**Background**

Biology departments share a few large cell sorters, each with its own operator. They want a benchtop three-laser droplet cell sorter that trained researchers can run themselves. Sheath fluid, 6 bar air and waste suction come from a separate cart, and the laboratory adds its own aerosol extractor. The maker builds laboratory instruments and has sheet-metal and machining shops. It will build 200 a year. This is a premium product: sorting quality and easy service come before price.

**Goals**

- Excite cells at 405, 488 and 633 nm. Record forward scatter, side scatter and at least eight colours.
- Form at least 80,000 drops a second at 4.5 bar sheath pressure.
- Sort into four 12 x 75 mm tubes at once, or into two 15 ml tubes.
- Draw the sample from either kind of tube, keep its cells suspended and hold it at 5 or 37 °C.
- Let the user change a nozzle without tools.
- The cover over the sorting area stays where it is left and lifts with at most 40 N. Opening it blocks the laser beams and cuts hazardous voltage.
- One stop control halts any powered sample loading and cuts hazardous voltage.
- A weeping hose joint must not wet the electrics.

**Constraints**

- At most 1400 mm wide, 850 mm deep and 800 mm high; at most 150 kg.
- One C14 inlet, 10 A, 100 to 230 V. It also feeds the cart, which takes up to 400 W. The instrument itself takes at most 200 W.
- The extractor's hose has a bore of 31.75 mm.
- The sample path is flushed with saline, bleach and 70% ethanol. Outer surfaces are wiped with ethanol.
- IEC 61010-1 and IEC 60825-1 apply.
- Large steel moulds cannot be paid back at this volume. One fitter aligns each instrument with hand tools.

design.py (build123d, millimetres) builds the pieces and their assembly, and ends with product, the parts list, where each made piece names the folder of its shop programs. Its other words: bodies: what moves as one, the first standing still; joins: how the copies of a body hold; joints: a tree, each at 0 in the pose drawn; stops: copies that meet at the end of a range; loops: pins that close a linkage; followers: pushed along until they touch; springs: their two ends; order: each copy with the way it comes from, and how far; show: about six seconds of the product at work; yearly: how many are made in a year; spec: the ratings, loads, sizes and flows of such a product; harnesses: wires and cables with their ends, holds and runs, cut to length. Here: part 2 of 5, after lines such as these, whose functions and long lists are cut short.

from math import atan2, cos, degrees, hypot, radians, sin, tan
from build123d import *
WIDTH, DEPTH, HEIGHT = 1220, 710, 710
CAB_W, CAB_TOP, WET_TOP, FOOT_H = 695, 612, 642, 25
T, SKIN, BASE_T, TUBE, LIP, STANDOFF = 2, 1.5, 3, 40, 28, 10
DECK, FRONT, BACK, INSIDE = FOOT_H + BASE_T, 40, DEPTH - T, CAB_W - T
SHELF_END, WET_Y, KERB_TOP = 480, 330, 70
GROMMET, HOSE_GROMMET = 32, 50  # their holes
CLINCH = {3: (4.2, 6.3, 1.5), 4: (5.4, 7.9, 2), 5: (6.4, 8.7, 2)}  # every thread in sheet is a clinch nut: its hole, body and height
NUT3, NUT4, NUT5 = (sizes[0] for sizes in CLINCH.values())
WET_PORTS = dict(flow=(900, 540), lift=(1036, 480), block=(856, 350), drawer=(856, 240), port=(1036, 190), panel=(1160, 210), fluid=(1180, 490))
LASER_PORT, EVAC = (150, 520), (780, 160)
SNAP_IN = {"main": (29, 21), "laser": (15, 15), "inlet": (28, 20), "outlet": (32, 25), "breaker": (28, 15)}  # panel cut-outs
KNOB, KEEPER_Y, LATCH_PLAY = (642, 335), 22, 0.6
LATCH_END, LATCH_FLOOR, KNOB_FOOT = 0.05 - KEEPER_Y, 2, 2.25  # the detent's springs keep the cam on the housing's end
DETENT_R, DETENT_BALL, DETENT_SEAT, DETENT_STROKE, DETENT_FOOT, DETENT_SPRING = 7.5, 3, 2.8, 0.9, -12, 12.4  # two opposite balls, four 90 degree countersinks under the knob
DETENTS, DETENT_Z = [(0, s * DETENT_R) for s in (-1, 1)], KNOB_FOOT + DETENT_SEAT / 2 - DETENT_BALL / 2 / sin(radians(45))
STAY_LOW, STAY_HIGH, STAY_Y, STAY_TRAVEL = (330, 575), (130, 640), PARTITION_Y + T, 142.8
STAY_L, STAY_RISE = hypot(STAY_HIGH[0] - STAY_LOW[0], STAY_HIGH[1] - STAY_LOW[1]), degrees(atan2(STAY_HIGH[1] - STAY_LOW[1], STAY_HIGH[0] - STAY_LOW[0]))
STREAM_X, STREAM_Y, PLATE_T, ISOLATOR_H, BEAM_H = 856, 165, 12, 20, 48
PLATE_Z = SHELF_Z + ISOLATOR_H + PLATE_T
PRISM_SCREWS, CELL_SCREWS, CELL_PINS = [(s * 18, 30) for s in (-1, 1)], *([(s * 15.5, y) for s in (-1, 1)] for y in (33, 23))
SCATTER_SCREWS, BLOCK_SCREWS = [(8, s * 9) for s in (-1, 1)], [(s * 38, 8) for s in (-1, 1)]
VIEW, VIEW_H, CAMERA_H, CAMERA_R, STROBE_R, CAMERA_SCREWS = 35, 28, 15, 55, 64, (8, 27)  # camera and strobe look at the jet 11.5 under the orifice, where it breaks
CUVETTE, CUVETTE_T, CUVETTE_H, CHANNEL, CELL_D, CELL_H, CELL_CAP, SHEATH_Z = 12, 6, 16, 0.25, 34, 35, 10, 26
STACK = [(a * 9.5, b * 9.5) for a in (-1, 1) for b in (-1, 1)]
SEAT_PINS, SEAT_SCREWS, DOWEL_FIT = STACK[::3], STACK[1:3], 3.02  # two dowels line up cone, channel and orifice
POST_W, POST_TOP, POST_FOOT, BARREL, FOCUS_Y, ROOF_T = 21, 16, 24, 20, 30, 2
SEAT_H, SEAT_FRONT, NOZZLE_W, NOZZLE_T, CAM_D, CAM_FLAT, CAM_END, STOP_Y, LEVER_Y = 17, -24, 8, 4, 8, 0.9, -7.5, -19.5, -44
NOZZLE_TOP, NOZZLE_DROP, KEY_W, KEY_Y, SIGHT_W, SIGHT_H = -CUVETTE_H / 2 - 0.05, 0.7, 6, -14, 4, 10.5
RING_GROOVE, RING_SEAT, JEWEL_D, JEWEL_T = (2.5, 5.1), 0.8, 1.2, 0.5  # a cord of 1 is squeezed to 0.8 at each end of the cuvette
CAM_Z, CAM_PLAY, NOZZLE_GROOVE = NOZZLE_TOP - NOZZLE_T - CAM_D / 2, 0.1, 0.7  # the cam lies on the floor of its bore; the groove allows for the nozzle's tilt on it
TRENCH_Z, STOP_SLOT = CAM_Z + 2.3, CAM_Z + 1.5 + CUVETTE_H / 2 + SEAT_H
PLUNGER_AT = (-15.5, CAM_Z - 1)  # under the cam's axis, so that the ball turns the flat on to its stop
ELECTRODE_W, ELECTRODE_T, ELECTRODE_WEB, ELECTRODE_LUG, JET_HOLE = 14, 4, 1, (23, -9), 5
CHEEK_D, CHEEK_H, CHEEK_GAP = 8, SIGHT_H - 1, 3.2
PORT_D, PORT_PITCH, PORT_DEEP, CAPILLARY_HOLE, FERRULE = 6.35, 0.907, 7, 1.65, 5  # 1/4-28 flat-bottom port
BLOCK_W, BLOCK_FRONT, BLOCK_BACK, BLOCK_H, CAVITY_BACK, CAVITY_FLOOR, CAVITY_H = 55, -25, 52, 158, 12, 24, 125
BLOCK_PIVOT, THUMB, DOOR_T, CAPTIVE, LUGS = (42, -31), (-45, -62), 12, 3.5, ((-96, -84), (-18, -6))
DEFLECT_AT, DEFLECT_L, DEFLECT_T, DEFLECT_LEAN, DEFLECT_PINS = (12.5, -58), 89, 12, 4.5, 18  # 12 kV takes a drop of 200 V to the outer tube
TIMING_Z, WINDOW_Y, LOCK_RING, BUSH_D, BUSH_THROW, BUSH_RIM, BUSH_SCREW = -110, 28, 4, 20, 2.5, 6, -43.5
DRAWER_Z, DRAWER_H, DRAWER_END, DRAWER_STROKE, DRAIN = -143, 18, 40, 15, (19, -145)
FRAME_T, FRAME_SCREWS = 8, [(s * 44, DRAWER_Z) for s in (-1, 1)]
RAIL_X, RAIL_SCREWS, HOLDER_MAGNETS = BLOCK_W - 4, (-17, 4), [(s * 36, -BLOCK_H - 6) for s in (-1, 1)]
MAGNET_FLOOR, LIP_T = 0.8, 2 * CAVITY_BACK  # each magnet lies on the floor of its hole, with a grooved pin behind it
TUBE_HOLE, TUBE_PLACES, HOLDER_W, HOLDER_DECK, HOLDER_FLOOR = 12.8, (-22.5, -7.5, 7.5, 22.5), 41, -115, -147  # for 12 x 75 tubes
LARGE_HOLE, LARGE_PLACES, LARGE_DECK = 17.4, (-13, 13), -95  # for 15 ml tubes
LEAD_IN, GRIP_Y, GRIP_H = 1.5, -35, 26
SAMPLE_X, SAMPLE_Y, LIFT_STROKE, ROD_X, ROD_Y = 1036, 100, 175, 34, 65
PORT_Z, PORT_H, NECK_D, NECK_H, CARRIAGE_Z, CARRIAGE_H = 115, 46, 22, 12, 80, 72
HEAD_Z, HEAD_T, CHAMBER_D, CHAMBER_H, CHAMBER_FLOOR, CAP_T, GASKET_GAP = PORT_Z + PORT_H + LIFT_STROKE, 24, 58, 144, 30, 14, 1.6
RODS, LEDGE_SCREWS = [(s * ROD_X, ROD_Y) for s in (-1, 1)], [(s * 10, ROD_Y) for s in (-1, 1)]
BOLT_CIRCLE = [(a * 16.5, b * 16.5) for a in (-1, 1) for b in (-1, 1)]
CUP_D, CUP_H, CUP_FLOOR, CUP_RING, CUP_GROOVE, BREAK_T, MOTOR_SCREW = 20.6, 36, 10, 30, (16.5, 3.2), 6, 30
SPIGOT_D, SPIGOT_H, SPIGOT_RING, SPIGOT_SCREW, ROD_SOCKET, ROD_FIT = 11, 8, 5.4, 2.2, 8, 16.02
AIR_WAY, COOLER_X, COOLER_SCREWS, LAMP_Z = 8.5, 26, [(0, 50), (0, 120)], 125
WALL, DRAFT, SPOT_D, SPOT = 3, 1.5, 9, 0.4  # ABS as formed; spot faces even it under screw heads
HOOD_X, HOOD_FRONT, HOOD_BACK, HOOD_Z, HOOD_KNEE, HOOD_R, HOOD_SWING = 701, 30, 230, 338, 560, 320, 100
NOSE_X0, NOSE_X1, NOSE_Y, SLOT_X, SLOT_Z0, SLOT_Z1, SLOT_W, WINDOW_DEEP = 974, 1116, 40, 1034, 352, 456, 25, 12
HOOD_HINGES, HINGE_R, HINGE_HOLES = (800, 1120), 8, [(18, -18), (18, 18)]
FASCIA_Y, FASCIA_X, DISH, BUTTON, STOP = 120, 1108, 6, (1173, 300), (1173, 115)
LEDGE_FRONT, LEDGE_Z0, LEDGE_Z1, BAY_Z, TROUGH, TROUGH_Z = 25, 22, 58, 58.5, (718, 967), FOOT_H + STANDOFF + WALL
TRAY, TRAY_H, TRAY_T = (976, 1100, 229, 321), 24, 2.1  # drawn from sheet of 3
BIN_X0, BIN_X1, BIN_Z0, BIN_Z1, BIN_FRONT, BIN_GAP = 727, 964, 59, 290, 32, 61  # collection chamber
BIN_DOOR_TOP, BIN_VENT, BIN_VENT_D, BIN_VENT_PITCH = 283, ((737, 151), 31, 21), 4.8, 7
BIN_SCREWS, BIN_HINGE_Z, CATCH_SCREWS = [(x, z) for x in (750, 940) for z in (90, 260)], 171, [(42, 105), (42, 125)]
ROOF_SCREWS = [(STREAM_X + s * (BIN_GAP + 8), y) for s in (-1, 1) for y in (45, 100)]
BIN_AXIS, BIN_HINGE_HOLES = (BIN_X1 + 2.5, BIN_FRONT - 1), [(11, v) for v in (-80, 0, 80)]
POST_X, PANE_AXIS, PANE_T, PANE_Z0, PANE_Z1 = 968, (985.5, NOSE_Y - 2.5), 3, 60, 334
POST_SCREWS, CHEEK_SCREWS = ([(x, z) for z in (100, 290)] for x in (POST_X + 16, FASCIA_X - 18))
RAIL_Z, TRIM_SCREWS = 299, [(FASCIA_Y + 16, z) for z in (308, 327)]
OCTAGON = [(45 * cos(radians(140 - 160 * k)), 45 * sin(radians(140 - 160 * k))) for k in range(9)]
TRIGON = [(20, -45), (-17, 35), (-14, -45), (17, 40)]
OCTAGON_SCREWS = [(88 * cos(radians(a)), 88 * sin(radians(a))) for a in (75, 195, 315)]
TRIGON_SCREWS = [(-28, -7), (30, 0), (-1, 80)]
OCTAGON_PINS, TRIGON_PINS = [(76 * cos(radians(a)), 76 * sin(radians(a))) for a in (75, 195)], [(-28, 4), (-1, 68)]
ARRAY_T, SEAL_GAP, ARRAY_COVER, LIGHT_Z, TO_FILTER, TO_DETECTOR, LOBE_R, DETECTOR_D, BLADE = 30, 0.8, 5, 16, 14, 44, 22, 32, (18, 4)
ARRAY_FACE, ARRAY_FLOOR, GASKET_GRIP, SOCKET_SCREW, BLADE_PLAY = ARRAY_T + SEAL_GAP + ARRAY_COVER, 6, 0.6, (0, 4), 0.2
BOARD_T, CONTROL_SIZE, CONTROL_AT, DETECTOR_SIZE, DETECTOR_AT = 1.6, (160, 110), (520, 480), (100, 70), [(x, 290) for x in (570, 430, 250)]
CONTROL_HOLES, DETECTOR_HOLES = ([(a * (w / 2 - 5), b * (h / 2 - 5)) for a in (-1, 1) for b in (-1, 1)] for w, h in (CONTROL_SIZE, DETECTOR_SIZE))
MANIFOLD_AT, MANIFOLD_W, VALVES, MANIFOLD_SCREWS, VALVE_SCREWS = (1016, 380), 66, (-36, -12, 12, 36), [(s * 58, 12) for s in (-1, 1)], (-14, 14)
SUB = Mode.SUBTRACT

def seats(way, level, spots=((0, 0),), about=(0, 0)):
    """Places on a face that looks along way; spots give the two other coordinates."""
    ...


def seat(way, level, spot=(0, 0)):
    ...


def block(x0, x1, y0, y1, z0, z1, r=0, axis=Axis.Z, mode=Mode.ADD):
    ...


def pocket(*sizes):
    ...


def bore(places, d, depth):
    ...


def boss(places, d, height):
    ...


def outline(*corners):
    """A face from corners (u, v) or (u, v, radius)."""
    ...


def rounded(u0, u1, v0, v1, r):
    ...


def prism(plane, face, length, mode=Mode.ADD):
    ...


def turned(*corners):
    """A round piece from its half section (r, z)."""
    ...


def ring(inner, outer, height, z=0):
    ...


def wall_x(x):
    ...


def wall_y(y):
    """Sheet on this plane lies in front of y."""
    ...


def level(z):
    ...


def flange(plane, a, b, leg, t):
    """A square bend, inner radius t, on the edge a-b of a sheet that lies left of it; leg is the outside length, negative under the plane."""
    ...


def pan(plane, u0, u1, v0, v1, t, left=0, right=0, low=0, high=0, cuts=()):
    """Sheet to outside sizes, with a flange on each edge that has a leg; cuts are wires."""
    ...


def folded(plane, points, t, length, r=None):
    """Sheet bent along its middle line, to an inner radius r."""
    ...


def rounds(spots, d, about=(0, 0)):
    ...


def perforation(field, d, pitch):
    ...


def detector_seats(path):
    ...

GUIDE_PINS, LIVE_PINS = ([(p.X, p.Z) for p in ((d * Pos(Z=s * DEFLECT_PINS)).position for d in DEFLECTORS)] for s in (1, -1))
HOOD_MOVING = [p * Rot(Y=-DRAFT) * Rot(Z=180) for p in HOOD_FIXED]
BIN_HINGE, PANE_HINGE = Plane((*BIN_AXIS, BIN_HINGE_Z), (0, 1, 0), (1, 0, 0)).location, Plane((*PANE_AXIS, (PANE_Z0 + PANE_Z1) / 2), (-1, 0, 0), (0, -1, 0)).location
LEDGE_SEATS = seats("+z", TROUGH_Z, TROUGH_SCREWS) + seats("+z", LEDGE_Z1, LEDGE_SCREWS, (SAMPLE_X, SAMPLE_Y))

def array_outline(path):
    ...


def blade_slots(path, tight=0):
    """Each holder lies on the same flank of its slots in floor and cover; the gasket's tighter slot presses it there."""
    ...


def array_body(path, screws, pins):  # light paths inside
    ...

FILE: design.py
def array_cover(path, screws, pins, t=ARRAY_COVER, tight=0):
    with BuildPart() as cover:
        with BuildSketch():
            add(array_outline(path))
            with Locations(detector_seats(path)):
                Circle((DETECTOR_D - tight) / 2, mode=SUB)
            blade_slots(path, tight)
            with Locations(screws):
                Circle(2.75, mode=SUB)
            with Locations(pins):
                Circle(2.01, mode=SUB)
        extrude(amount=t)
    return cover.part


def make_octagon_gasket():  # squeezed under the cover, it keeps light out and grips holders and caps
    return array_cover(OCTAGON, OCTAGON_SCREWS, OCTAGON_PINS, 1, GASKET_GRIP)


def make_trigon_gasket():
    return array_cover(TRIGON, TRIGON_SCREWS, TRIGON_PINS, 1, GASKET_GRIP)


def make_octagon():
    return array_body(OCTAGON, OCTAGON_SCREWS, OCTAGON_PINS)


def make_octagon_cover():
    return array_cover(OCTAGON, OCTAGON_SCREWS, OCTAGON_PINS)


def make_trigon():
    return array_body(TRIGON, TRIGON_SCREWS, TRIGON_PINS)


def make_trigon_cover():
    return array_cover(TRIGON, TRIGON_SCREWS, TRIGON_PINS)


def make_filter_holder():
    """Slides in the array's cover and floor; takes a filter or mirror of 12.5 mm."""
    w, t, top = BLADE[0] - BLADE_PLAY, BLADE[1] - BLADE_PLAY, ARRAY_FACE
    with BuildPart() as holder:
        for z0, z1, wide in ((1, top, w), (top, top + 9, w + 3)):
            with BuildSketch(level(z0)):
                SlotOverall(wide, t)
            extrude(amount=z1 - z0)
        loft([wall_y(y) * rounded(d - 12, 12 - d, top + 8.9 + d, top + 11.5 - d, 0.8) for y, d in ((-5, 0.1), (0, 0), (5, 0.1))], ruled=True)
        bore(seat("+y", t / 2, (0, LIGHT_Z)), 12.7, 2.4)
        bore(seat("+y", t, (0, LIGHT_Z)), 10, 2 * t)
    return holder.part


def make_detector_cap():
    r, skirt = DETECTOR_D / 2 - 0.1, ARRAY_COVER + 3
    return turned((r - 1.3, -skirt), (r - 0.45, -skirt), (r - 0.07, 1.5 - skirt), (r, 0), (r + 1.6, 0), (r + 0.9, 36, 2.5), (0, 36), (0, 33.5), (r - 1.7, 33.5, 1))


# ---- Flow cell
def cuvette_window(z, height, play):
    x, y = CUVETTE / 2 + play, CUVETTE_T / 2 + play
    pocket(-x, x, -y, y, z - height, z)
    bore(seats("+z", z, [(a * (x - 2.2), b * y) for a in (-1, 1) for b in (-1, 1)]), 4.4, height)  # corner reliefs


def make_cell_mount():
    """Lifts off its two dowels with the whole cell, once the screws in its post are out."""
    h, w = CUVETTE_H / 2, CELL_D / 2
    with BuildPart() as mount:
        block(-w, w, SEAT_FRONT, w + 1, ROOF_T - h, h)
        block(-POST_W, POST_W, w + 1, 40, -BEAM_H, POST_TOP)
        cuvette_window(h, CUVETTE_H, 0.03)
        bore(seats("+z", h, SEAT_SCREWS), 3.4, CUVETTE_H)
        bore(seats("+z", h, SEAT_PINS), 3, CUVETTE_H)
        bore(seat("+x", w), 6, CELL_D)  # beams in, forward scatter out
        bore(seat("+y", 40), BARREL, 21)  # the objective slides in it without turning
        bore(seat("+y", 40), 10.4, 40)
        bore(seat("+z", POST_TOP, (0, FOCUS_Y)), 4, POST_TOP)
        bore(seats("+z", POST_TOP, CELL_SCREWS), 8, POST_TOP + BEAM_H - POST_FOOT)
        bore(seats("-z", -BEAM_H, CELL_SCREWS), 4.5, POST_FOOT)
        bore(seats("-z", -BEAM_H, CELL_PINS), DOWEL_FIT, 8)
    return mount.part


def make_nozzle_roof():
    """Keeps the charged nozzle off the earthed mount."""
    with BuildPart() as roof:
        block(-CELL_D / 2, CELL_D / 2, SEAT_FRONT, CELL_D / 2, 0, ROOF_T)
        cuvette_window(ROOF_T, ROOF_T, 0.2)
        bore(seats("+z", ROOF_T, STACK), 3.4, ROOF_T)
    return roof.part


def make_cuvette_plate():
    """Two plates and two spacers are fused round the channel, which lies 3 behind the face: NA 1.2 leaves it 8.7 wide."""
    return make_block(CUVETTE, CUVETTE_H, (CUVETTE_T - CHANNEL) / 2)


def make_cuvette_spacer():
    return make_block((CUVETTE - CHANNEL) / 2, CUVETTE_H, CHANNEL)


def make_cell_body():
    """Its cone ends in a land on the cuvette, inside the ring."""
    r = CELL_D / 2
    with BuildPart() as body:
        add(turned((0.2, 0), (r, 0), (r, CELL_H), (5.5, CELL_H), (5.5, CELL_H - 1.2), (4, CELL_H - 1.2), (4, 9), (0.2, 9 - 3.8 / tan(radians(30)))))
        add(ring(*RING_GROOVE, RING_SEAT), mode=SUB)
        pocket(r - 1, r, -r, r, SHEATH_Z - 9, CELL_H)
        bore(seat("+x", r - 1, (0, SHEATH_Z)), PORT_D, PORT_DEEP)
        bore(seat("+x", r - 1, (0, SHEATH_Z)), 1.5, r - 3)
        bore(seats("+z", CELL_H, STACK) + seats("-z", 0, SEAT_SCREWS), 3, 10)
        bore(seats("-z", 0, SEAT_PINS), DOWEL_FIT, 5)
    return body.part


def make_cell_cap():
    """The purge port lets the air out at the chamber's ceiling."""
    top, r = CELL_CAP + 8, CELL_D / 2
    with BuildPart() as cap:
        add(turned((CAPILLARY_HOLE / 2, 0), (CELL_D / 2, 0), (CELL_D / 2, CELL_CAP), (6, CELL_CAP), (6, top), (PORT_D / 2, top), (PORT_D / 2, top - PORT_DEEP), (CAPILLARY_HOLE / 2, top - PORT_DEEP)))
        bore(seats("+z", CELL_CAP, STACK), 3.4, CELL_CAP)
        pocket(-r, r, r - 1, r, 0, CELL_CAP)
        bore(seat("+y", r - 1, (0, CELL_CAP / 2)), PORT_D, PORT_DEEP)
        bore(seat("+y", r - 1, (0, CELL_CAP / 2)), 1.5, r - 3.5)
        bore(seat("-z", 0, (0, 3)), 2, CELL_CAP / 2 + 1)
    return cap.part


def cam_trench():
    """The cam rises through it against the nozzle."""
    return rounded(-3.25, 3.25, SEAT_FRONT - 6, CAM_END + 3.5, 3.2)


def stop_slot():
    """Gives the cam's stop pin a quarter turn."""
    return rounded(-CELL_D / 2 - 3, 1.5, STOP_Y - 1.6, STOP_Y + 1.6, 1.55)


def sight_slot():
    """Shows the jet to camera and strobe from 6 under the orifice."""
    return Rot(Z=VIEW) * rounded(-30, 30, -SIGHT_W / 2, SIGHT_W / 2, 1.5)


def make_nozzle_seat():
    top, w, floor = -CUVETTE_H / 2, NOZZLE_W / 2 + 0.02, NOZZLE_TOP - NOZZLE_T - NOZZLE_DROP
    with BuildPart() as piece:
        block(-CELL_D / 2, CELL_D / 2, SEAT_FRONT, CELL_D / 2, top - SEAT_H, top)
        pocket(-w, w, SEAT_FRONT - 10, NOZZLE_W / 2, floor, top, w - 0.02)  # its end centres the nozzle
        pocket(-2, KEY_W + 0.3, SEAT_FRONT - 10, KEY_Y + 2, floor, top, 3.2)  # takes the nozzle's key
        prism(level(TRENCH_Z), cam_trench(), SEAT_H, SUB)
        bore(Pos(Z=top), JET_HOLE, SEAT_H)
        bore(seat("-z", top - SEAT_H), CHEEK_D, SIGHT_H)  # takes the counter electrode
        bore(seats("+z", top, SEAT_SCREWS), 3.4, SEAT_H)
        bore(seats("+z", top, SEAT_PINS), DOWEL_FIT, 5)
        bore(seat("-y", SEAT_FRONT, (0, CAM_Z + CAM_PLAY / 2)), CAM_D + CAM_PLAY, CAM_END + 0.6 - SEAT_FRONT)
        bore(seat("+x", CELL_D / 2, PLUNGER_AT), 6, 14.5)
        prism(level(top - SEAT_H), stop_slot(), STOP_SLOT, SUB)
        prism(level(top - SEAT_H), sight_slot(), SIGHT_H, SUB)
    return piece.part


def make_nozzle():
    """The key on one flank lets it home only with the ring up; the jewel lies flush in a land under the channel."""
    w = NOZZLE_W / 2
    with BuildPart() as nozzle:
        prism(level(-NOZZLE_T), outline((-w, w, w - 0.01), (-w, -26, 3), (-KEY_W, -30, 2), (-KEY_W, -39, 2), (KEY_W, -39, 2), (KEY_W, KEY_Y - 4, 2), (w, KEY_Y, 3), (w, w, w - 0.01)), NOZZLE_T)
        add(ring(*RING_GROOVE, NOZZLE_GROOVE, -NOZZLE_GROOVE), mode=SUB)
        bore(Pos(), JEWEL_D + 0.05, JEWEL_T)
        bore(Pos(), 0.8, NOZZLE_T)
        bore(seat("-z", -NOZZLE_T), 2, 2.5)
    return nozzle.part


def cheek_gap():
    """In line with the seat's sight slot."""
    return Rot(Z=VIEW) * rounded(-0.75 * CHEEK_D, 0.75 * CHEEK_D, -CHEEK_GAP / 2, CHEEK_GAP / 2, 1.55)


def make_counter_electrode():
    """The jet breaks between its earthed cheeks, which shield the parting drop from the charged nozzle."""
    with BuildPart() as electrode:
        block(-ELECTRODE_W, 2 * ELECTRODE_W, -ELECTRODE_W, ELECTRODE_W, -ELECTRODE_T, 0, 2)
        boss(Pos(), CHEEK_D - 0.2, CHEEK_H)
        prism(Plane.XY, cheek_gap(), CHEEK_H, SUB)
        bore(seat("-z", -ELECTRODE_T), JET_HOLE, ELECTRODE_T + 1)
        bore(seats("+z", 0, SEAT_SCREWS), 3.4, ELECTRODE_T)
        bore(seats("-z", -ELECTRODE_T, SEAT_SCREWS), 6.5, ELECTRODE_T - ELECTRODE_WEB)
        bore(Pos(*ELECTRODE_LUG), 3, ELECTRODE_T)
    return electrode.part


def make_nozzle_cam():
    """Along y. Its round side holds the nozzle up on the cuvette, at dead centre; its flat lets the nozzle drop."""
    with BuildPart() as cam:
        boss(seat("-y", CAM_END), CAM_D, CAM_END + 6 - LEVER_Y)
        pocket(CAM_D / 2 - CAM_FLAT, CAM_D, LEVER_Y - 10, 0, -CAM_D, CAM_D)
        bore(seat("+z", CAM_D / 2, (0, LEVER_Y)), 4, CAM_D)
        bore(seat("-x", -CAM_D / 2, (STOP_Y, 0)), 3, CAM_D)
    return cam.part


# ---- Sort block
def make_sort_block():
    w, (px, py) = BLOCK_W, BLOCK_PIVOT
    with BuildPart() as body:
        block(-w, w, BLOCK_FRONT, BLOCK_BACK, -BLOCK_H, 0)
        block(-w, w, CAVITY_BACK, CAVITY_BACK + LIP_T, -BLOCK_H - 12, -BLOCK_H)  # the tube holder stops here
        for z0, z1 in LUGS:
            block(px - 6.5, px + 6.5, py - 6.5, BLOCK_FRONT, z0, z1)
        pocket(px - 10, w + 10, BLOCK_FRONT, BLOCK_FRONT + 3, LUGS[0][1], LUGS[1][0], 3.2, Axis.Y)  # the door's heel swings in
        for x in (-51, 36):
            pocket(x, x + 15, BLOCK_FRONT, BLOCK_FRONT + 3, -131, -104, 3.2, Axis.Y)
        pocket(-28, 28, BLOCK_FRONT, CAVITY_FLOOR, -CAVITY_H, -10, 6.5, Axis.Y)
        boss(seats("-y", CAVITY_FLOOR, GUIDE_PINS), 9, CAVITY_FLOOR - CAVITY_BACK)  # the plates stand off the wall, with room for a hook behind them
        pocket(-6.2, 6.2, CAVITY_FLOOR, CAVITY_FLOOR + 14, -96, -10, 6.1, Axis.Y)  # 65 of creepage between the plates
        pocket(-37.5, 37.5, BLOCK_FRONT, BLOCK_BACK, DRAWER_Z - DRAWER_H / 2, DRAWER_Z + DRAWER_H / 2, 8.2, Axis.Y)
        pocket(-26, 26, -5.5, 5.5, -BLOCK_H, 7 - CAVITY_H, 5.2)  # the streams leave; too narrow for a finger
        bore(Pos(), 7, 10)
        bore(seats("+z", 0, BLOCK_SCREWS), 5, 17)
        bore([seat("+z", LUGS[1][1], BLOCK_PIVOT), seat("-z", LUGS[0][0], BLOCK_PIVOT)], 4, 12)
        bore(seat("-y", BLOCK_FRONT, THUMB), 5, 12)
        bore(seats("-y", CAVITY_BACK, GUIDE_PINS), 4.2, 20)
        bore(seats("+y", BLOCK_BACK, LIVE_PINS), 8, BLOCK_BACK - CAVITY_FLOOR)
        bore(seats("+y", CAVITY_BACK + LIP_T, HOLDER_MAGNETS), 6, LIP_T - MAGNET_FLOOR)
        bore(seat("+y", BLOCK_BACK, (0, TIMING_Z)), 20, BLOCK_BACK - WINDOW_Y)  # lower camera
        bore(seat("+y", BLOCK_BACK, (0, TIMING_Z)), 16, BLOCK_BACK - CAVITY_FLOOR)
        bore(seat("-x", -w, (0, TIMING_Z + BUSH_THROW)), BUSH_D, w)
        bore(seat("-y", BLOCK_FRONT, (BUSH_SCREW, TIMING_Z + BUSH_THROW)), 4, -BLOCK_FRONT)
        bore(seats("+y", BLOCK_BACK, FRAME_SCREWS), 4, 15)
        bore(seats("-z", -BLOCK_H, [(s * RAIL_X, y) for s in (-1, 1) for y in RAIL_SCREWS]), 3, 12)
    return body.part


def make_block_door():
    z0, z1, x1 = LUGS[0][1] + 0.2, LUGS[1][0] - 0.2, BLOCK_PIVOT[0] + 6
    with BuildPart() as door:
        prism(wall_y(BLOCK_FRONT), outline((-31, -CAVITY_H - 2, 4), (31, -CAVITY_H - 2, 4), (31, z0, 2.2), (x1, z0), (x1, z1), (31, z1, 2.2), (31, -5, 4), (-31, -5, 4), (-31, -46, 4), (-53, -46, 5), (-53, -78, 5), (-31, -78, 4)), DOOR_T)
        prism(wall_y(BLOCK_FRONT - DOOR_T), outline((-17, -CAVITY_H, 3), (15, -CAVITY_H, 3), (18, -108, 3), (15, -93, 3), (-17, -93, 3)), 8)  # light trap opposite the lower camera
        pocket(-11, 11, BLOCK_FRONT - 15, BLOCK_FRONT, TIMING_Z - 12, TIMING_Z + 11, 4.2, Axis.Y)
        bore(seat("+y", BLOCK_FRONT, THUMB), 4.5, DOOR_T - CAPTIVE)
        bore(seat("+y", BLOCK_FRONT, THUMB), 4, DOOR_T)  # its thread keeps the undone thumbscrew
        bore([seat("+z", z1, BLOCK_PIVOT), seat("-z", z0, BLOCK_PIVOT)], 4.1, 14)
    return door.part


def make_thumbscrew():
    return turned((0, -DOOR_T - 7), (1.6, -DOOR_T - 7), (2, -DOOR_T - 6.6), (2, 0.5 - DOOR_T), (1.5, 0.5 - DOOR_T), (1.5, 0), (4.5, 0), (4.5, 27.5), (4, 28), (0, 28))


def make_deflection_plate():
    with BuildPart() as plate:
        block(-DEFLECT_T / 2, DEFLECT_T / 2, -10, CAVITY_BACK, -DEFLECT_L / 2, DEFLECT_L / 2, 3.9, Axis.Y)
        bore(seats("+y", CAVITY_BACK, [(0, s * DEFLECT_PINS) for s in (-1, 1)]), 3, 8)
    return plate.part


def make_aspirator_drawer():
    """The hollow fin swallows the middle stream; pushed forward, the baskets cover the tubes."""
    h = DRAWER_H / 2 - 0.25
    with BuildPart() as drawer:
        prism(level(-h), outline((-3, -8, 2.5), (3, -8, 2.5), (3, 6.5, 3.2), (29, 6.5), (29, DRAWER_END), (-29, DRAWER_END), (-29, 6.5), (-3, 6.5, 3.2)), 2 * h)
        pocket(-27, 27, 8.5, 21.5, 4 - h, h, 3.2)
        pocket(-1.6, 1.6, -6, 12, 4 - h, h, 1.55)
        bore(seat("+y", DRAWER_END), 4, 11)
        for d, depth in ((5, 8), (3, 20)):
            bore(seat("+y", DRAWER_END, (DRAIN[0], DRAIN[1] - DRAWER_Z)), d, depth)
    return drawer.part


def make_drawer_frame():  # cylinder and drawer are joined on it on the bench, and go in from behind
    with BuildPart() as frame:
        block(-50, 50, 0, FRAME_T, DRAWER_Z - 11, DRAWER_Z + 11, 3, Axis.Y)
        bore(seat("+y", FRAME_T, (0, DRAWER_Z)), 12, FRAME_T)
        bore(seat("+y", FRAME_T, DRAIN), 10, FRAME_T)
        bore(seats("+y", FRAME_T, FRAME_SCREWS), 4.5, FRAME_T)
    return frame.part


def make_laser_bush():
    with BuildPart() as bush:
        add(stepped((BUSH_D - 0.1, -22, 0), (26, 0, BUSH_RIM)))
        bore(Pos(0, BUSH_THROW, BUSH_RIM), 12, 22 + BUSH_RIM)
    return bush.part

def make_holder_rail():  # flared at both ends
    y, wall = (CAVITY_BACK - BLOCK_FRONT) / 2, HOLDER_W + 6.2
    with BuildPart() as rail:
        block(HOLDER_W + 2.8, BLOCK_W, -y, y, -9, 0)
        prism(level(-4), outline((HOLDER_W, -y), (wall + 2, -y), (wall, 5 - y), (wall, y - 5), (wall + 2, y), (HOLDER_W, y)), 4, SUB)
        bore(seats("+z", 0, [(RAIL_X, v - BLOCK_FRONT - y) for v in RAIL_SCREWS]), 3.4, 9)
    return rail.part


def tube_holder(hole, places, deck):
    """It is pushed and drawn by the bar just under its lips; the chamfer leads them into the rails."""
    w = HOLDER_W
    lip = [(w, -4, 2.7), (w + 6, -4), (w + 6, -0.2)]
    legs, grip = [(w, HOLDER_FLOOR - 3, 3), *lip, (w - 10, -0.2), (w - 10, deck, 2.7)], [(w, -GRIP_H, 3), *lip]
    with BuildPart() as holder:
        for half, y0, y1 in ((legs, -CAVITY_BACK, CAVITY_BACK), (grip, GRIP_Y, -CAVITY_BACK)):
            prism(wall_y(y1), outline(*half, *[(-c[0], *c[1:]) for c in half[::-1]]), y1 - y0)
        pocket(10 - w, w - 10, BLOCK_FRONT - 2, 0, -GRIP_H, 0)
        chamfer(holder.faces().sort_by(Axis.Y)[-1].edges(), LEAD_IN)
        with Locations([(x, 0, deck) for x in places]):
            CounterSinkHole(hole / 2, hole / 2 + 0.6, deck - HOLDER_FLOOR, 90)
        bore(seats("-y", GRIP_Y, HOLDER_MAGNETS, (0, BLOCK_H)), 6, CAVITY_BACK - MAGNET_FLOOR - GRIP_Y)
    return holder.part


def make_collection_holder():
    return tube_holder(TUBE_HOLE, TUBE_PLACES, HOLDER_DECK)


def make_large_collection_holder():
    return tube_holder(LARGE_HOLE, LARGE_PLACES, LARGE_DECK)


def make_camera_window():
    return turned((0, 0), (9.5, 0), (9.5, 2), (0, 2))


# ---- Sample station
def make_lift_foot():
    with BuildPart() as foot:
        block(-50, 50, ROD_Y - 20, ROD_Y + 20, 0, LEDGE_Z1 - WALL - DECK)
        bore(seats("-z", 0, RODS), 9, 30)
        bore(seats("+z", LEDGE_Z1 - WALL - DECK, RODS), ROD_FIT, ROD_SOCKET)
        bore(seats("+z", LEDGE_Z1 - WALL - DECK, LEDGE_SCREWS), 4, 12)
    return foot.part


def make_guide_rod():
    length = HEAD_Z - LEDGE_Z1 + WALL + 2 * ROD_SOCKET
    with BuildPart() as rod:
        boss(Pos(), 16, length)
        bore([seat("-z", 0), seat("+z", length)], 8, 20)
    return rod.part


def make_carriage():
    arm = PORT_Z - CARRIAGE_Z
    with BuildPart() as carriage:
        prism(Plane.XY, outline((-28, -28, 20), (28, -28, 20), (28, ROD_Y - 17, 9), (50, ROD_Y - 17), (50, ROD_Y + 17), (-50, ROD_Y + 17), (-50, ROD_Y - 17), (-28, ROD_Y - 17, 9)), arm)
        block(-50, 50, ROD_Y - 17, ROD_Y + 17, arm, CARRIAGE_H)
        bore(seats("+z", CARRIAGE_H, RODS), 20, CARRIAGE_H)
        bore(seat("+z", CARRIAGE_H, (0, ROD_Y)), 10, 24)
        bore(seats("-z", 0, BOLT_CIRCLE), 4.5, arm)
        bore(Pos(Z=arm), 12, arm)  # for the agitator's leads; its rim takes the chamber's pressure on the motor
    return carriage.part


def make_loading_port():
    """The bevel leads its neck into the chamber's O-ring; its screws are tightened with the neck in the mouth."""
    r, top = NECK_D / 2, PORT_H + NECK_H
    with BuildPart() as port:
        add(turned((8.05, 0), (32, 0), (33, 1), (33, PORT_H - 2), (31, PORT_H), (r, PORT_H), (r, top - 3), (r - 1.1, top), (2.1, top), (2.1, PORT_H - 4), (3.25, PORT_H - 4), (3.25, PORT_H - 6), (8.05, PORT_H - 6)))
        bore(seats("-z", 0, BOLT_CIRCLE), 4, 14)
        bore(seat("+y", 33, (0, MOTOR_SCREW)), 6, 30)
    return port.part


def make_holder_spigot():  # the holders are pressed over its ring by hand
    r, z = SPIGOT_D / 2, SPIGOT_RING
    with BuildPart() as spigot:
        add(turned((2.025, 0), (r, 0), (r, z - 1), (r - 1.15, z - 1), (r - 1.15, z + 1), (r, z + 1), (r, SPIGOT_H - 0.6), (r - 0.6, SPIGOT_H), (2.025, SPIGOT_H)))
        bore(seat("+y", r, (0, SPIGOT_SCREW)), 3, r)
    return spigot.part


def cup(hole, height):
    r, socket = hole / 2, SPIGOT_D / 2 + 0.05
    with BuildPart() as holder:
        add(turned((socket + 0.6, 0), (CUP_D / 2, 0), (CUP_D / 2, height), (r + 0.6, height), (r, height - 0.6), (r, CUP_FLOOR), (0, CUP_FLOOR), (0, SPIGOT_H), (socket, SPIGOT_H), (socket, 0.6)))
        bore(seat("+y", CUP_D / 2, (0, CUP_FLOOR + 3)), 2, 6)  # vent under the tube
    return holder.part


def make_sample_holder():  # for a 12 x 75 tube, which a soft ring grips and turns
    d, width = CUP_GROOVE
    return cup(TUBE_HOLE, CUP_H) - stepped((d, CUP_RING - width / 2, CUP_RING + width / 2))


def make_large_sample_holder():  # for a 15 ml tube
    return cup(LARGE_HOLE, CUP_H + 8)


def make_lift_head():
    with BuildPart() as head:
        prism(Plane.XY, outline((-32, -32, 20), (32, -32, 20), (32, ROD_Y - 18, 9), (48, ROD_Y - 18, 4), (48, ROD_Y + 18, 4), (-48, ROD_Y + 18, 4), (-48, ROD_Y - 18, 4), (-32, ROD_Y - 18, 9)), HEAD_T)
        bore(Pos(Z=HEAD_T), 36, HEAD_T)
        bore(Pos(Z=HEAD_T), CHAMBER_D + 0.1, BREAK_T)
        bore(seat("+z", HEAD_T, (0, ROD_Y)), 22, HEAD_T)
        bore(seats("+z", HEAD_T, RODS), 9, HEAD_T)
        bore(seats("-z", 0, RODS), ROD_FIT, ROD_SOCKET)
        bore(seats("-z", 0, BOLT_CIRCLE), 4.5, HEAD_T)
        bore(seats("-z", 0, BOLT_CIRCLE), 8, 6)
    return head.part


def make_thermal_break():  # centres the cooled chamber and keeps it off the head
    with BuildPart() as washer:
        add(ring(34.1, CHAMBER_D, BREAK_T))
        bore(seats("+z", BREAK_T, BOLT_CIRCLE), 4.5, BREAK_T)
    return washer.part


def make_sample_chamber():
    r, mouth, groove = CHAMBER_D / 2, NECK_D / 2 + 0.1, NECK_D / 2 + 1.65
    with BuildPart() as chamber:
        add(turned((mouth + 1, 0), (17, 0), (17, HEAD_T), (r, HEAD_T), (r, CHAMBER_H), (15.5, CHAMBER_H), (15.5, CHAMBER_FLOOR), (mouth, CHAMBER_FLOOR), (mouth, 6.6), (groove, 6.6), (groove, 4), (mouth, 4), (mouth, 1)))
        pocket(-8, 8, -r, 0, CHAMBER_FLOOR + 8, CHAMBER_H - 10, 7.9, Axis.Y)  # sight slot
        pocket(COOLER_X, r, -r, r, 44, 126)
        bore(seats("+x", COOLER_X, COOLER_SCREWS), 3, 8)
        bore(seat("-x", -r, (0, LAMP_Z)), 5.05, 15)
        bore(seats("+z", CHAMBER_H, BOLT_CIRCLE) + seats("-z", HEAD_T, BOLT_CIRCLE), 4, 12)
    return chamber.part


def make_sight_tube():
    return ring(24.4, 30, CHAMBER_H - CHAMBER_FLOOR - 2 * GASKET_GAP)


def make_tube_gasket():  # 2 thick, squeezed to 1.6
    return ring(23.5, 30.5, 2, GASKET_GAP / 2 - 1)


def make_chamber_cap():
    with BuildPart() as cap:
        add(turned((CAPILLARY_HOLE / 2, 0), (CHAMBER_D / 2, 0), (CHAMBER_D / 2, CAP_T), (PORT_D / 2, CAP_T), (PORT_D / 2, CAP_T - PORT_DEEP), (CAPILLARY_HOLE / 2, CAP_T - PORT_DEEP)))
        bore(seats("+z", CAP_T, BOLT_CIRCLE), 4.5, CAP_T)
        x = CHAMBER_D / 2 - 1  # the air comes in from the side, clear of the sample's fitting
        pocket(x, x + 1, -x, x, 0, CAP_T)
        bore(seat("+x", x, (0, CAP_T / 2)), 5, 7)
        bore(seat("+x", x, (0, CAP_T / 2)), 2.5, x - AIR_WAY)
        bore(seat("-z", 0, (AIR_WAY, 0)), 3, CAP_T / 2 + 1.5)
    return cap.part


def make_manifold():  # one air gallery feeds both valves and both regulators
    with BuildPart() as bar:
        block(-MANIFOLD_W, MANIFOLD_W, -20, 20, 0, 16)
        bore(seat("-x", -MANIFOLD_W, (0, 8)), 9, MANIFOLD_W + VALVES[-1] + 4)
        bore(seat("-x", -MANIFOLD_W, (0, 8)), 10, 10)
        bore(seats("+z", 16, [(x, 0) for x in VALVES]), 3.5, 8)
        bore(seats("+z", 16, [(x, 0) for x in VALVES]), 7, 1.2)
        bore(seats("+z", 16, [(x, y) for x in VALVES for y in VALVE_SCREWS]), 3, 10)
        bore(seats("+z", 16, MANIFOLD_SCREWS), 4.5, 16)
    return bar.part


# ---- Covers of the wet side
def keyhole(x, z, r, bottom):
    """Round at the top, straight below."""
    with BuildSketch() as shape:
        with BuildLine():
            Polyline((x - r, z), (x - r, bottom), (x + r, bottom), (x + r, z))
            ThreePointArc((x + r, z), (x, z + r), (x - r, z))
        make_face()
    return shape.face()


def side_draft(w, y):
    """The right side's x at y, w inside the outer face."""
    return WIDTH - w - (HOOD_BACK - y) * tan(radians(DRAFT))


def hood_form(w):
    """The hood as a solid, w inside its outer face and running past its trimmed edges."""
    x0, y0, y1, z0, slope = HOOD_X - 20, HOOD_FRONT + w, HOOD_BACK + 20, HOOD_Z - 20, tan(radians(DRAFT))
    r, lean = HOOD_R - w, (NOSE_Y - HOOD_FRONT - 0.3) / (HOOD_KNEE - HOOD_Z)
    with BuildPart() as form:
        with BuildSketch(wall_x(x0)):
            with BuildLine():
                chin = CenterArc((HOOD_FRONT + HOOD_R, HOOD_KNEE), r, 180, 50)
                Polyline(chin @ 1, (y1, (chin @ 1).Y), (y1, WET_TOP - w + 20 * slope), (y0, WET_TOP - w - (HOOD_BACK - y0) * slope), chin @ 0)
            make_face()
        extrude(amount=WIDTH)
        split(bisect_by=Plane((side_draft(w, 0), 0, 0), z_dir=(-1, slope, 0)))
        fillet(form.edges().filter_by(lambda e: e.center().X > x0 + 1 and e.center().Y < y1 - 1 and e.center().Z > z0 + 5 and (e.center().X > WIDTH - 20 or e.center().Z > HOOD_KNEE + 20)), 8 - w)
        plan = outline((NOSE_X0 + w, w, 7 - w), (NOSE_X1 - w, w, 7 - w), (NOSE_X1 - w + 9, 130), (NOSE_X0 + w - 12, 130))
        extrude(Pos(0, NOSE_Y + 20 * lean, z0) * plan, 225, dir=(0, -lean, 1))  # the nose over the sample chamber
        loft([wall_y(y + w) * keyhole(SLOT_X, SLOT_Z1, r + w / 3, SLOT_Z0 - low - 0.42 * w) for y, r, low in ((NOSE_Y - 9, 33, 15), (NOSE_Y + 4, 15, 2))], mode=SUB)  # dish round the slot
        x, z = STREAM_X + THUMB[0], PLATE_Z - PLATE_T + THUMB[1] + 2
        loft([wall_y(60) * keyhole(x, z, 33 + w, z0 - 20), wall_y(FASCIA_Y + 2 + w) * keyhole(x, z, 22 + 0.85 * w, z0 - 10)], mode=SUB)  # scoop round the thumbscrew
        if not w:  # the sheet rounds the scoop's rim
            fillet(form.edges().filter_by(lambda e: abs(e.center().X - x) < 35 and e.center().Z < z + 35 and all(abs(hypot((e @ k).Y - HOOD_FRONT - HOOD_R, (e @ k).Z - HOOD_KNEE) - r) < 0.01 for k in (0.3, 0.7))), 2.7)
    return form.part


def hood_windows():
    """The sight slot over the sample, and the notch round the thumbscrew."""
    a, b, top = SLOT_X - SLOT_W / 2, SLOT_X + SLOT_W / 2, SLOT_Z1 + SLOT_W / 2
    notch = keyhole(STREAM_X + THUMB[0], PLATE_Z - PLATE_T + THUMB[1] + 6, 9, HOOD_Z - 8)
    return wall_y(NOSE_Y) * outline((a, SLOT_Z0, 3.2), (b, SLOT_Z0, 3.2), (b, top, 12.4), (a, top, 12.4)), wall_y(FASCIA_Y - 4) * notch


def make_hood():
    with BuildPart() as hood:
        add(hood_form(0))
        block(HOOD_X, WIDTH + 1, 0, HOOD_BACK, HOOD_Z, HEIGHT, mode=Mode.INTERSECT)
        add(hood_form(WALL), mode=SUB)
        for face in hood_windows():
            extrude(face, WINDOW_DEEP, dir=(0, 1, 0), mode=SUB)
        bore([p * Pos(*h, 0.5 - HINGE_R) for p in HOOD_MOVING for h in HINGE_HOLES], 6.6, 2 * WALL)
    return hood.part


def make_hood_strip():  # spreads the hinges' torque along the hood
    span = HOOD_HINGES[1] - HOOD_HINGES[0]
    with BuildPart() as strip:
        block(5, 45, -30, span + 30, 0, T, 4)
        bore([Pos(u, v + y, T) for y in (0, span) for u, v in HINGE_HOLES], 6.6, T)
    return strip.part


def fascia_form(w):
    y1 = HOOD_BACK + 20
    with BuildPart() as form:
        prism(level(LEDGE_Z1 - 20), outline((FASCIA_X - 20, FASCIA_Y + w), (side_draft(w, FASCIA_Y + w), FASCIA_Y + w, 8 - w), (side_draft(w, y1), y1), (FASCIA_X - 20, y1)), HOOD_Z)
        for at, mouth, floor in ((BUTTON, 29, 17), (STOP, 35, 30)):
            grow = w * tan(atan2(DISH, mouth - floor) / 2)
            with Locations(seat("+y", FASCIA_Y + w, at)):
                Cone(mouth + grow, floor + grow, DISH, align=(Align.CENTER, Align.CENTER, Align.MIN), mode=SUB)
    return form.part


def make_fascia():
    with BuildPart() as fascia:
        add(fascia_form(0))
        block(FASCIA_X, WIDTH + 1, 0, HOOD_BACK, BAY_Z, HOOD_Z - 2, mode=Mode.INTERSECT)
        add(fascia_form(WALL), mode=SUB)
        bore(seats("-y", FASCIA_Y, [BUTTON, STOP]), 22.3, 20)
    return fascia.part


def ledge_form(w):
    x0, y1, z0, (a, b) = HOOD_X - 20, HOOD_BACK + 20, LEDGE_Z0 - 5, TROUGH
    with BuildPart() as form:
        with BuildSketch(level(z0)):
            add(outline((x0, LEDGE_FRONT + w), (WIDTH - w, LEDGE_FRONT + w, 18 - w), (WIDTH - w, y1), (x0, y1)))
        extrude(amount=LEDGE_Z1 - w - z0, taper=3)
        prism(wall_y(y1), outline((a - w - 1, LEDGE_Z1 + 1), (a - w, TROUGH_Z - w, 1 + w), (b + w, TROUGH_Z - w, 1 + w), (b + w + 1, LEDGE_Z1 + 1)), y1, SUB)
        fillet(form.edges().filter_by(Axis.Y).filter_by(lambda e: e.center().Z > LEDGE_Z1 - w - 0.1 and x0 + 5 < e.center().X < b + 10), 5 - w)
        fillet(form.edges().filter_by(lambda e: e.bounding_box().min.Z > z0 + 1 and x0 + 5 < e.center().X and e.center().Y < y1 - 5 and (e.center().Y < LEDGE_FRONT + 20 or e.center().X > b + 20)), 4 - w)
    return form.part


def make_ledge():
    with BuildPart() as ledge:
        add(ledge_form(0))
        block(HOOD_X, WIDTH, 0, HOOD_BACK, LEDGE_Z0, HEIGHT, mode=Mode.INTERSECT)
        add(ledge_form(WALL), mode=SUB)
        bore(seats("+z", LEDGE_Z1, RODS, (SAMPLE_X, SAMPLE_Y)), 18.5, 2 * WALL)  # a ring seals each rod
        bore(LEDGE_SEATS, 4.5, 2 * WALL)
        bore(LEDGE_SEATS, SPOT_D, SPOT)
    return ledge.part


def tray_form(w):
    x0, x1, y0, y1 = TRAY
    with BuildPart() as form:
        extrude(level(DECK + w) * rounded(x0 + w, x1 - w, y0 + w, y1 - w, 12 - w), TRAY_H + 8, dir=(0, 0, 1), taper=-4)
        fillet(form.faces().sort_by(Axis.Z)[0].edges(), 6 - w)
    return form.part


def make_drip_tray():  # floors the sample bay behind the ledge, and lifts out
    with BuildPart() as tray:
        add(tray_form(0))
        block(0, WIDTH, 0, DEPTH, DECK, DECK + TRAY_H, mode=Mode.INTERSECT)
        add(tray_form(TRAY_T), mode=SUB)
    return tray.part


def make_chamber_roof():  # shuts the gap through which the sort block goes in
    w, notch, y = BIN_GAP + 15, BLOCK_W + 2.5, STREAM_Y + BLOCK_FRONT - 0.5
    half = [(w, BIN_FRONT, 2), (w, STREAM_Y + BLOCK_BACK + 2, 2), (notch, STREAM_Y + BLOCK_BACK + 2, 2), (notch, y)]
    with BuildPart() as roof:
        prism(level(BIN_Z1 - 2 * SKIN), Pos(STREAM_X, 0) * outline(*half, *[(-c[0], *c[1:]) for c in half[::-1]]), SKIN)
        bore(seats("+z", BIN_Z1 - SKIN, ROOF_SCREWS), NUT3, SKIN)
    return roof.part


def make_chamber_shell():
    m = SKIN / 2
    with BuildPart() as shell:
        folded(wall_y(WET_Y - SKIN), [(BIN_X1 - SKIN, BIN_Z0 + m), (BIN_X0 + m, BIN_Z0 + m), (BIN_X0 + m, BIN_Z1 - m), (STREAM_X - BIN_GAP, BIN_Z1 - m)], SKIN, WET_Y - SKIN - BIN_FRONT)
        bore(seats("-x", BIN_X0, CATCH_SCREWS) + seats("+z", BIN_Z1, ROOF_SCREWS[:2]), 3.4, SKIN)
    return shell.part


def make_chamber_side():
    with BuildPart() as side:
        pan(wall_x(BIN_X1 - SKIN), BIN_FRONT, WET_Y - SKIN, BIN_Z0, BIN_Z1, SKIN, high=STREAM_X + BIN_GAP - BIN_X1)
        bore([BIN_HINGE * Pos(*h, -2.5) for h in BIN_HINGE_HOLES], NUT3, SKIN)
        bore(seats("+z", BIN_Z1, ROOF_SCREWS[2:]), 3.4, SKIN)
    return side.part


def make_chamber_back():
    with BuildPart() as back:
        pan(wall_y(WET_Y), BIN_X0, BIN_X1, BIN_Z0, BIN_Z1 - 2 * SKIN, SKIN, cuts=rounds(BIN_SCREWS, 4.5) + rounds([EVAC], 32.4) + rounds([WET_PORTS["drawer"]], GROMMET + 12))
        flange(wall_y(WET_Y), (STREAM_X + BIN_GAP, BIN_Z1 - 2 * SKIN), (STREAM_X - BIN_GAP, BIN_Z1 - 2 * SKIN), WET_Y - STREAM_Y - BLOCK_BACK - 3, SKIN)
    return back.part


def make_collection_door():
    with BuildPart() as door:
        pan(wall_y(SKIN), BIN_X0, BIN_X1, BIN_Z0, BIN_DOOR_TOP, SKIN, *[2 - BIN_FRONT] * 4, cuts=perforation(BIN_VENT, BIN_VENT_D, BIN_VENT_PITCH))
        pocket(BIN_X0, BIN_X0 + SKIN, 11, 25, 185, 245)  # finger pull
        bore([BIN_HINGE * Rot(Z=180) * Pos(*h, -2.5) for h in BIN_HINGE_HOLES], NUT3, SKIN)
    return door.part


def make_prefilter():
    with BuildPart() as pad:
        block(BIN_X0 + 4, BIN_X1 - 4, SKIN, SKIN + 8, 143, BIN_DOOR_TOP - 4, 3, Axis.Y)
    return pad.part


def make_sample_post():
    m = T / 2
    with BuildPart() as post:
        folded(level(BAY_Z), [(PANE_AXIS[0] - 1, NOSE_Y + m), (POST_X + m, NOSE_Y + m), (POST_X + m, WET_Y - m), (POST_X + LIP, WET_Y - m)], T, HOOD_Z - BAY_Z - 0.1)
        bore(seats("+y", WET_Y, POST_SCREWS), 4.5, T)
        bore(seats("-x", POST_X, TRIM_SCREWS), NUT4, T)
    return post.part


def make_sample_cheek():
    """The bay's right wall; its front flange carries the fascia and both buttons."""
    x, y = FASCIA_X - T / 2, FASCIA_Y + DISH + WALL + T / 2
    with BuildPart() as cheek:
        folded(level(BAY_Z), [(FASCIA_X - LIP - T, WET_Y - T / 2), (x, WET_Y - T / 2), (x, y), (WIDTH - 12, y)], T, HOOD_Z - 2 - BAY_Z)
        bore(seats("+y", WET_Y, CHEEK_SCREWS), 4.5, T)
        bore(seats("-y", FASCIA_Y, [BUTTON, STOP]), 22.3, 20)
    return cheek.part


def make_left_trim():
    with BuildPart() as trim:
        pan(wall_y(FASCIA_Y + T), CAB_W, STREAM_X - BIN_GAP - 5, BAY_Z, HOOD_Z - 2, T, left=-LIP)
        pocket(BIN_X0 - 6, STREAM_X, FASCIA_Y, FASCIA_Y + T, 0, RAIL_Z)
        bore(seats("-x", CAB_W, TRIM_SCREWS), 4.5, T)
    return trim.part


def make_right_trim():
    with BuildPart() as trim:
        pan(wall_y(FASCIA_Y + T), STREAM_X + BIN_GAP - 3, POST_X, RAIL_Z, HOOD_Z - 2, T, right=-LIP)
        bore(seats("+x", POST_X, TRIM_SCREWS), 4.5, T)
    return trim.part


def make_sample_door():
    m = PANE_T / 2
    with BuildPart() as door:
        folded(level(PANE_Z0), [(PANE_AXIS[0] + 1, NOSE_Y + m), (NOSE_X1 - m, NOSE_Y + m), (NOSE_X1 - m, FASCIA_Y)], PANE_T, PANE_Z1 - PANE_Z0)
        pocket(NOSE_X1 - PANE_T, NOSE_X1, FASCIA_Y - 16, FASCIA_Y + 10, 225, 265, 6, Axis.X)  # finger pull
    return door.part


def circuit_board(size, holes):
    with BuildPart() as board:
        block(-size[0] / 2, size[0] / 2, -size[1] / 2, size[1] / 2, 0, BOARD_T)
        bore(seats("+z", BOARD_T, holes), 3.2, BOARD_T)
    return board.part


def make_control_board():
    return circuit_board(CONTROL_SIZE, CONTROL_HOLES)


def make_detector_board():
    return circuit_board(DETECTOR_SIZE, DETECTOR_HOLES)


# ---- Bought parts, modelled simply: the face that they seat on is z = 0
HEADS = {"ISO4762": {3: (5.5, 3), 4: (7, 4), 5: (8.5, 5), 6: (10, 6), 8: (13, 8)}, "ISO7380": {3: (5.7, 1.65), 4: (7.6, 2.2), 5: (9.5, 2.75), 6: (10.5, 3.3)}, "ISO7045": {3: (5.6, 2.4), 4: (8, 3.1)}}
NUTS, STANDOFFS = {4: (7, 3.2), 5: (8, 4.7), 6: (10, 5.2), 8: (13, 6.8)}, {3: 4.2, 4: 7.1}


def make_fastener(size):
    standard, thread = size.split(" M")
    d, length = (*map(int, thread.split("x")), 0)[:2]
    if standard == "ISO4032":
        return make_nut(d, *NUTS[d])
    if standard == "ISO10511":
        return make_nut(d, *NUTS[d]) + ring(d, 1.5 * d, 1.5 if d == 5 else 1.8, NUTS[d][1])
    if standard == "STANDOFF":
        return ring(d, STANDOFFS[d], length)
    if standard == "CLINCH":
        shank, body, height = CLINCH[d]
        return stepped((shank, -0.9, 0), (body, 0, height), hole=d)
    if standard == "ISO4026":
        return stepped((d, -length, 0))
    head, h = HEADS[standard][d]
    crown = [(head / 2, h - 0.3), (head / 2 - 0.3, h)] if standard == "ISO4762" else [(head / 2, 0.3 * h), (0.42 * head, 0.75 * h), (0.27 * head, h)]
    with BuildPart() as screw:
        add(turned((0, -length), (0.4 * d, -length), (d / 2, 0.1 * d - length), (d / 2, 0), (head / 2, 0), *crown, (0, h)))
        with BuildSketch(level(h)):
            if standard == "ISO7045":
                Rectangle(0.9 * d, 0.2 * d)
                Rectangle(0.2 * d, 0.9 * d)
            else:
                RegularPolygon(0.35 * d, 6, major_radius=False)
        extrude(amount=-h / 2, mode=SUB)
    return screw.part


def make_nut(d, flats, height):
    with BuildPart() as nut:
        with BuildSketch():
            RegularPolygon(flats / 2, 6, major_radius=False)
            Circle(d / 2, mode=SUB)
        extrude(amount=height)
    return nut.part


def stepped(*steps, hole=0):
    """A round part from (diameter, from z, to z) steps."""
    side = [p for d, z0, z1 in steps for p in ((d / 2, z0), (d / 2, z1))]
    return turned((hole / 2, side[0][1]), *side, (hole / 2, side[-1][1]))


def make_o_ring(inner, cord):
    return Solid.make_torus((inner + cord) / 2, cord / 2)


def make_foot():
    return turned((0, -FOOT_H), (20, -FOOT_H, 3), (25, 0), (4, 0), (4, 20), (0, 20))


def make_isolator():
    with BuildPart() as mount:
        boss(Pos(), 25, ISOLATOR_H)
        bore([seat("-z", 0), seat("+z", ISOLATOR_H)], 6, 6)
    return mount.part


def make_grommet(d):
    return stepped((d + 2.5, -T - 2.5, -T), (d, -T, 0), (d + 4, 0, 2.5), hole=d - 6)


def make_grooved_pin(d, length, grooved):
    return stepped((d + 0.1, 0, grooved), (d, grooved, length))


def make_hinge_leaf(length, reach, t, knuckle, holes, hole, fixed):
    """The pin runs along y through the origin; the fixed leaf has the outer knuckles."""
    r, third = knuckle / 2, length / 6
    with BuildPart() as leaf:
        block(r + 0.3, reach, -length / 2, length / 2, -r, t - r)
        for y0, y1 in ((-length / 2, -third), (third, length / 2)) if fixed else ((0.1 - third, third - 0.1),):
            block(0, r + 1, y0, y1, -r, t - r)
            boss(seat("+y", y0), knuckle, y1 - y0)
        if fixed:
            boss(seat("+y", -third), 0.4 * knuckle, 2 * third)
        else:
            bore(seat("+y", third), 0.4 * knuckle + 0.06, 2 * third)
        if holes:
            bore(seats("+z", t - r, holes), hole, t)
    return leaf.part


def make_latch_housing():
    with BuildPart() as housing:
        add(turned((5.05, LATCH_END), (11, LATCH_END), (11, 0), (20, 0), (19, 5, 2), (14.5, 6), (14.5, LATCH_FLOOR), (5.05, LATCH_FLOOR)))
        bore(seats("+z", LATCH_FLOOR, DETENTS), DETENT_BALL + 0.1, LATCH_FLOOR - DETENT_FOOT)
    return housing.part


def make_latch_knob():
    with BuildPart() as knob:
        add(turned((0, -KEEPER_Y), (5, -KEEPER_Y), (5, KNOB_FOOT), (14, KNOB_FOOT), (14, 19, 5), (0, 22)))
        block(-4, 4, -4, 4, -KEEPER_Y - 2.9, -KEEPER_Y)
        bore(seat("-z", -KEEPER_Y - 2.9), 5, 11)
        with Locations(level(KNOB_FOOT)), PolarLocations(DETENT_R, 4):
            Cone(DETENT_SEAT / 2, 0.3, DETENT_SEAT / 2 - 0.3, align=(Align.CENTER, Align.CENTER, Align.MIN), mode=SUB)
    return knob.part


def make_latch_spring():  # wire 0.5, 12 working coils, 15.7 long when free
    return ring(DETENT_BALL - 1, DETENT_BALL, DETENT_SPRING)


def make_stay_sleeve():
    with BuildPart() as sleeve:
        block(-8, 12, -8, 8, -4.1, -0.1, 4)
        block(10, 186, -8, 8, -8.1, -0.1)
        pocket(12, 186, -6.05, 6.05, -6.15, -2.05)
        pocket(13, 20 + STAY_TRAVEL, -2.1, 2.1, -8.1, -6)
        bore(Pos(), 6.1, 5)
    return sleeve.part


def make_stay_bar():
    with BuildPart() as bar:
        block(13, STAY_L + 7, -6, 6, -6.1, -2.1, 3)
        block(14, 20, -2, 2, -8, -6.1)  # its pawl
        bore(Pos(STAY_L, 0), 6.1, 7)
    return bar.part


def make_snap_in(kind, depth, rise, mouth=None, sunk=0):
    """A switch or socket whose barbs catch behind a coated 1.5 mm plate."""
    w, h = (v / 2 for v in SNAP_IN[kind])
    with BuildPart() as unit:
        block(0.1 - w, w - 0.1, 0.1 - h, h - 0.1, -depth, 0)
        block(-w - 2, w + 2, -h - 2, h + 2, 0, rise, 1)
        prism(wall_x(-3), outline((0.4 + h, -SKIN - 0.25), (h - 0.2, -7), (0.2 - h, -7), (-0.4 - h, -SKIN - 0.25)), 6)
        if mouth:
            pocket(-mouth[0] / 2, mouth[0] / 2, -mouth[1] / 2, mouth[1] / 2, rise - sunk, rise, 1)
        if kind == "inlet":  # C14 pins
            for x, y in ((-7, 2), (7, 2), (0, -2)):
                block(x - 1, x + 1, y - 2, y + 2, rise - sunk, rise - 2)
        if kind == "outlet":
            for x, y in ((-7, 2), (7, 2), (0, -2)):
                pocket(x - 1.2, x + 1.2, y - 2.4, y + 2.4, rise - 14, rise)
        if kind == "breaker":
            prism(wall_y(5), outline((-10, rise), (10, rise), (10, rise + 5), (0, rise + 1.5), (-10, rise + 1)), 10)
    return unit.part


def make_switch_cap(w, h):
    with BuildPart() as cap:
        block(-w / 2, w / 2, -h / 2, h / 2, -2, 7, 1)
    return cap.part


def make_button_body(collar, height, depth):
    with BuildPart() as body:
        add(stepped((20, -depth, -14), (22, -14, 0), (collar, 0, height)))
        bore(Pos(Z=height), 18.2, 10)
    return body.part


def make_stop_head():
    return turned((0, 6), (9, 6), (9, 17), (19.5, 20), (19.5, 31, 3), (10, 33), (9, 32), (0, 32))


def make_bulkhead_fitting(d, collar, spout, out, tail, hole):
    return stepped((d - 3, -tail, -12), (d, -12, 0), (collar, 0, 6), (spout, 6, out), hole=hole)


def make_hose_port():
    with BuildPart() as port:
        add(make_bulkhead_fitting(32, 40, 31.75, 45, 35, 24))
        block(-13, 13, -1, 1, -35, -32)  # debris guard
    return port.part
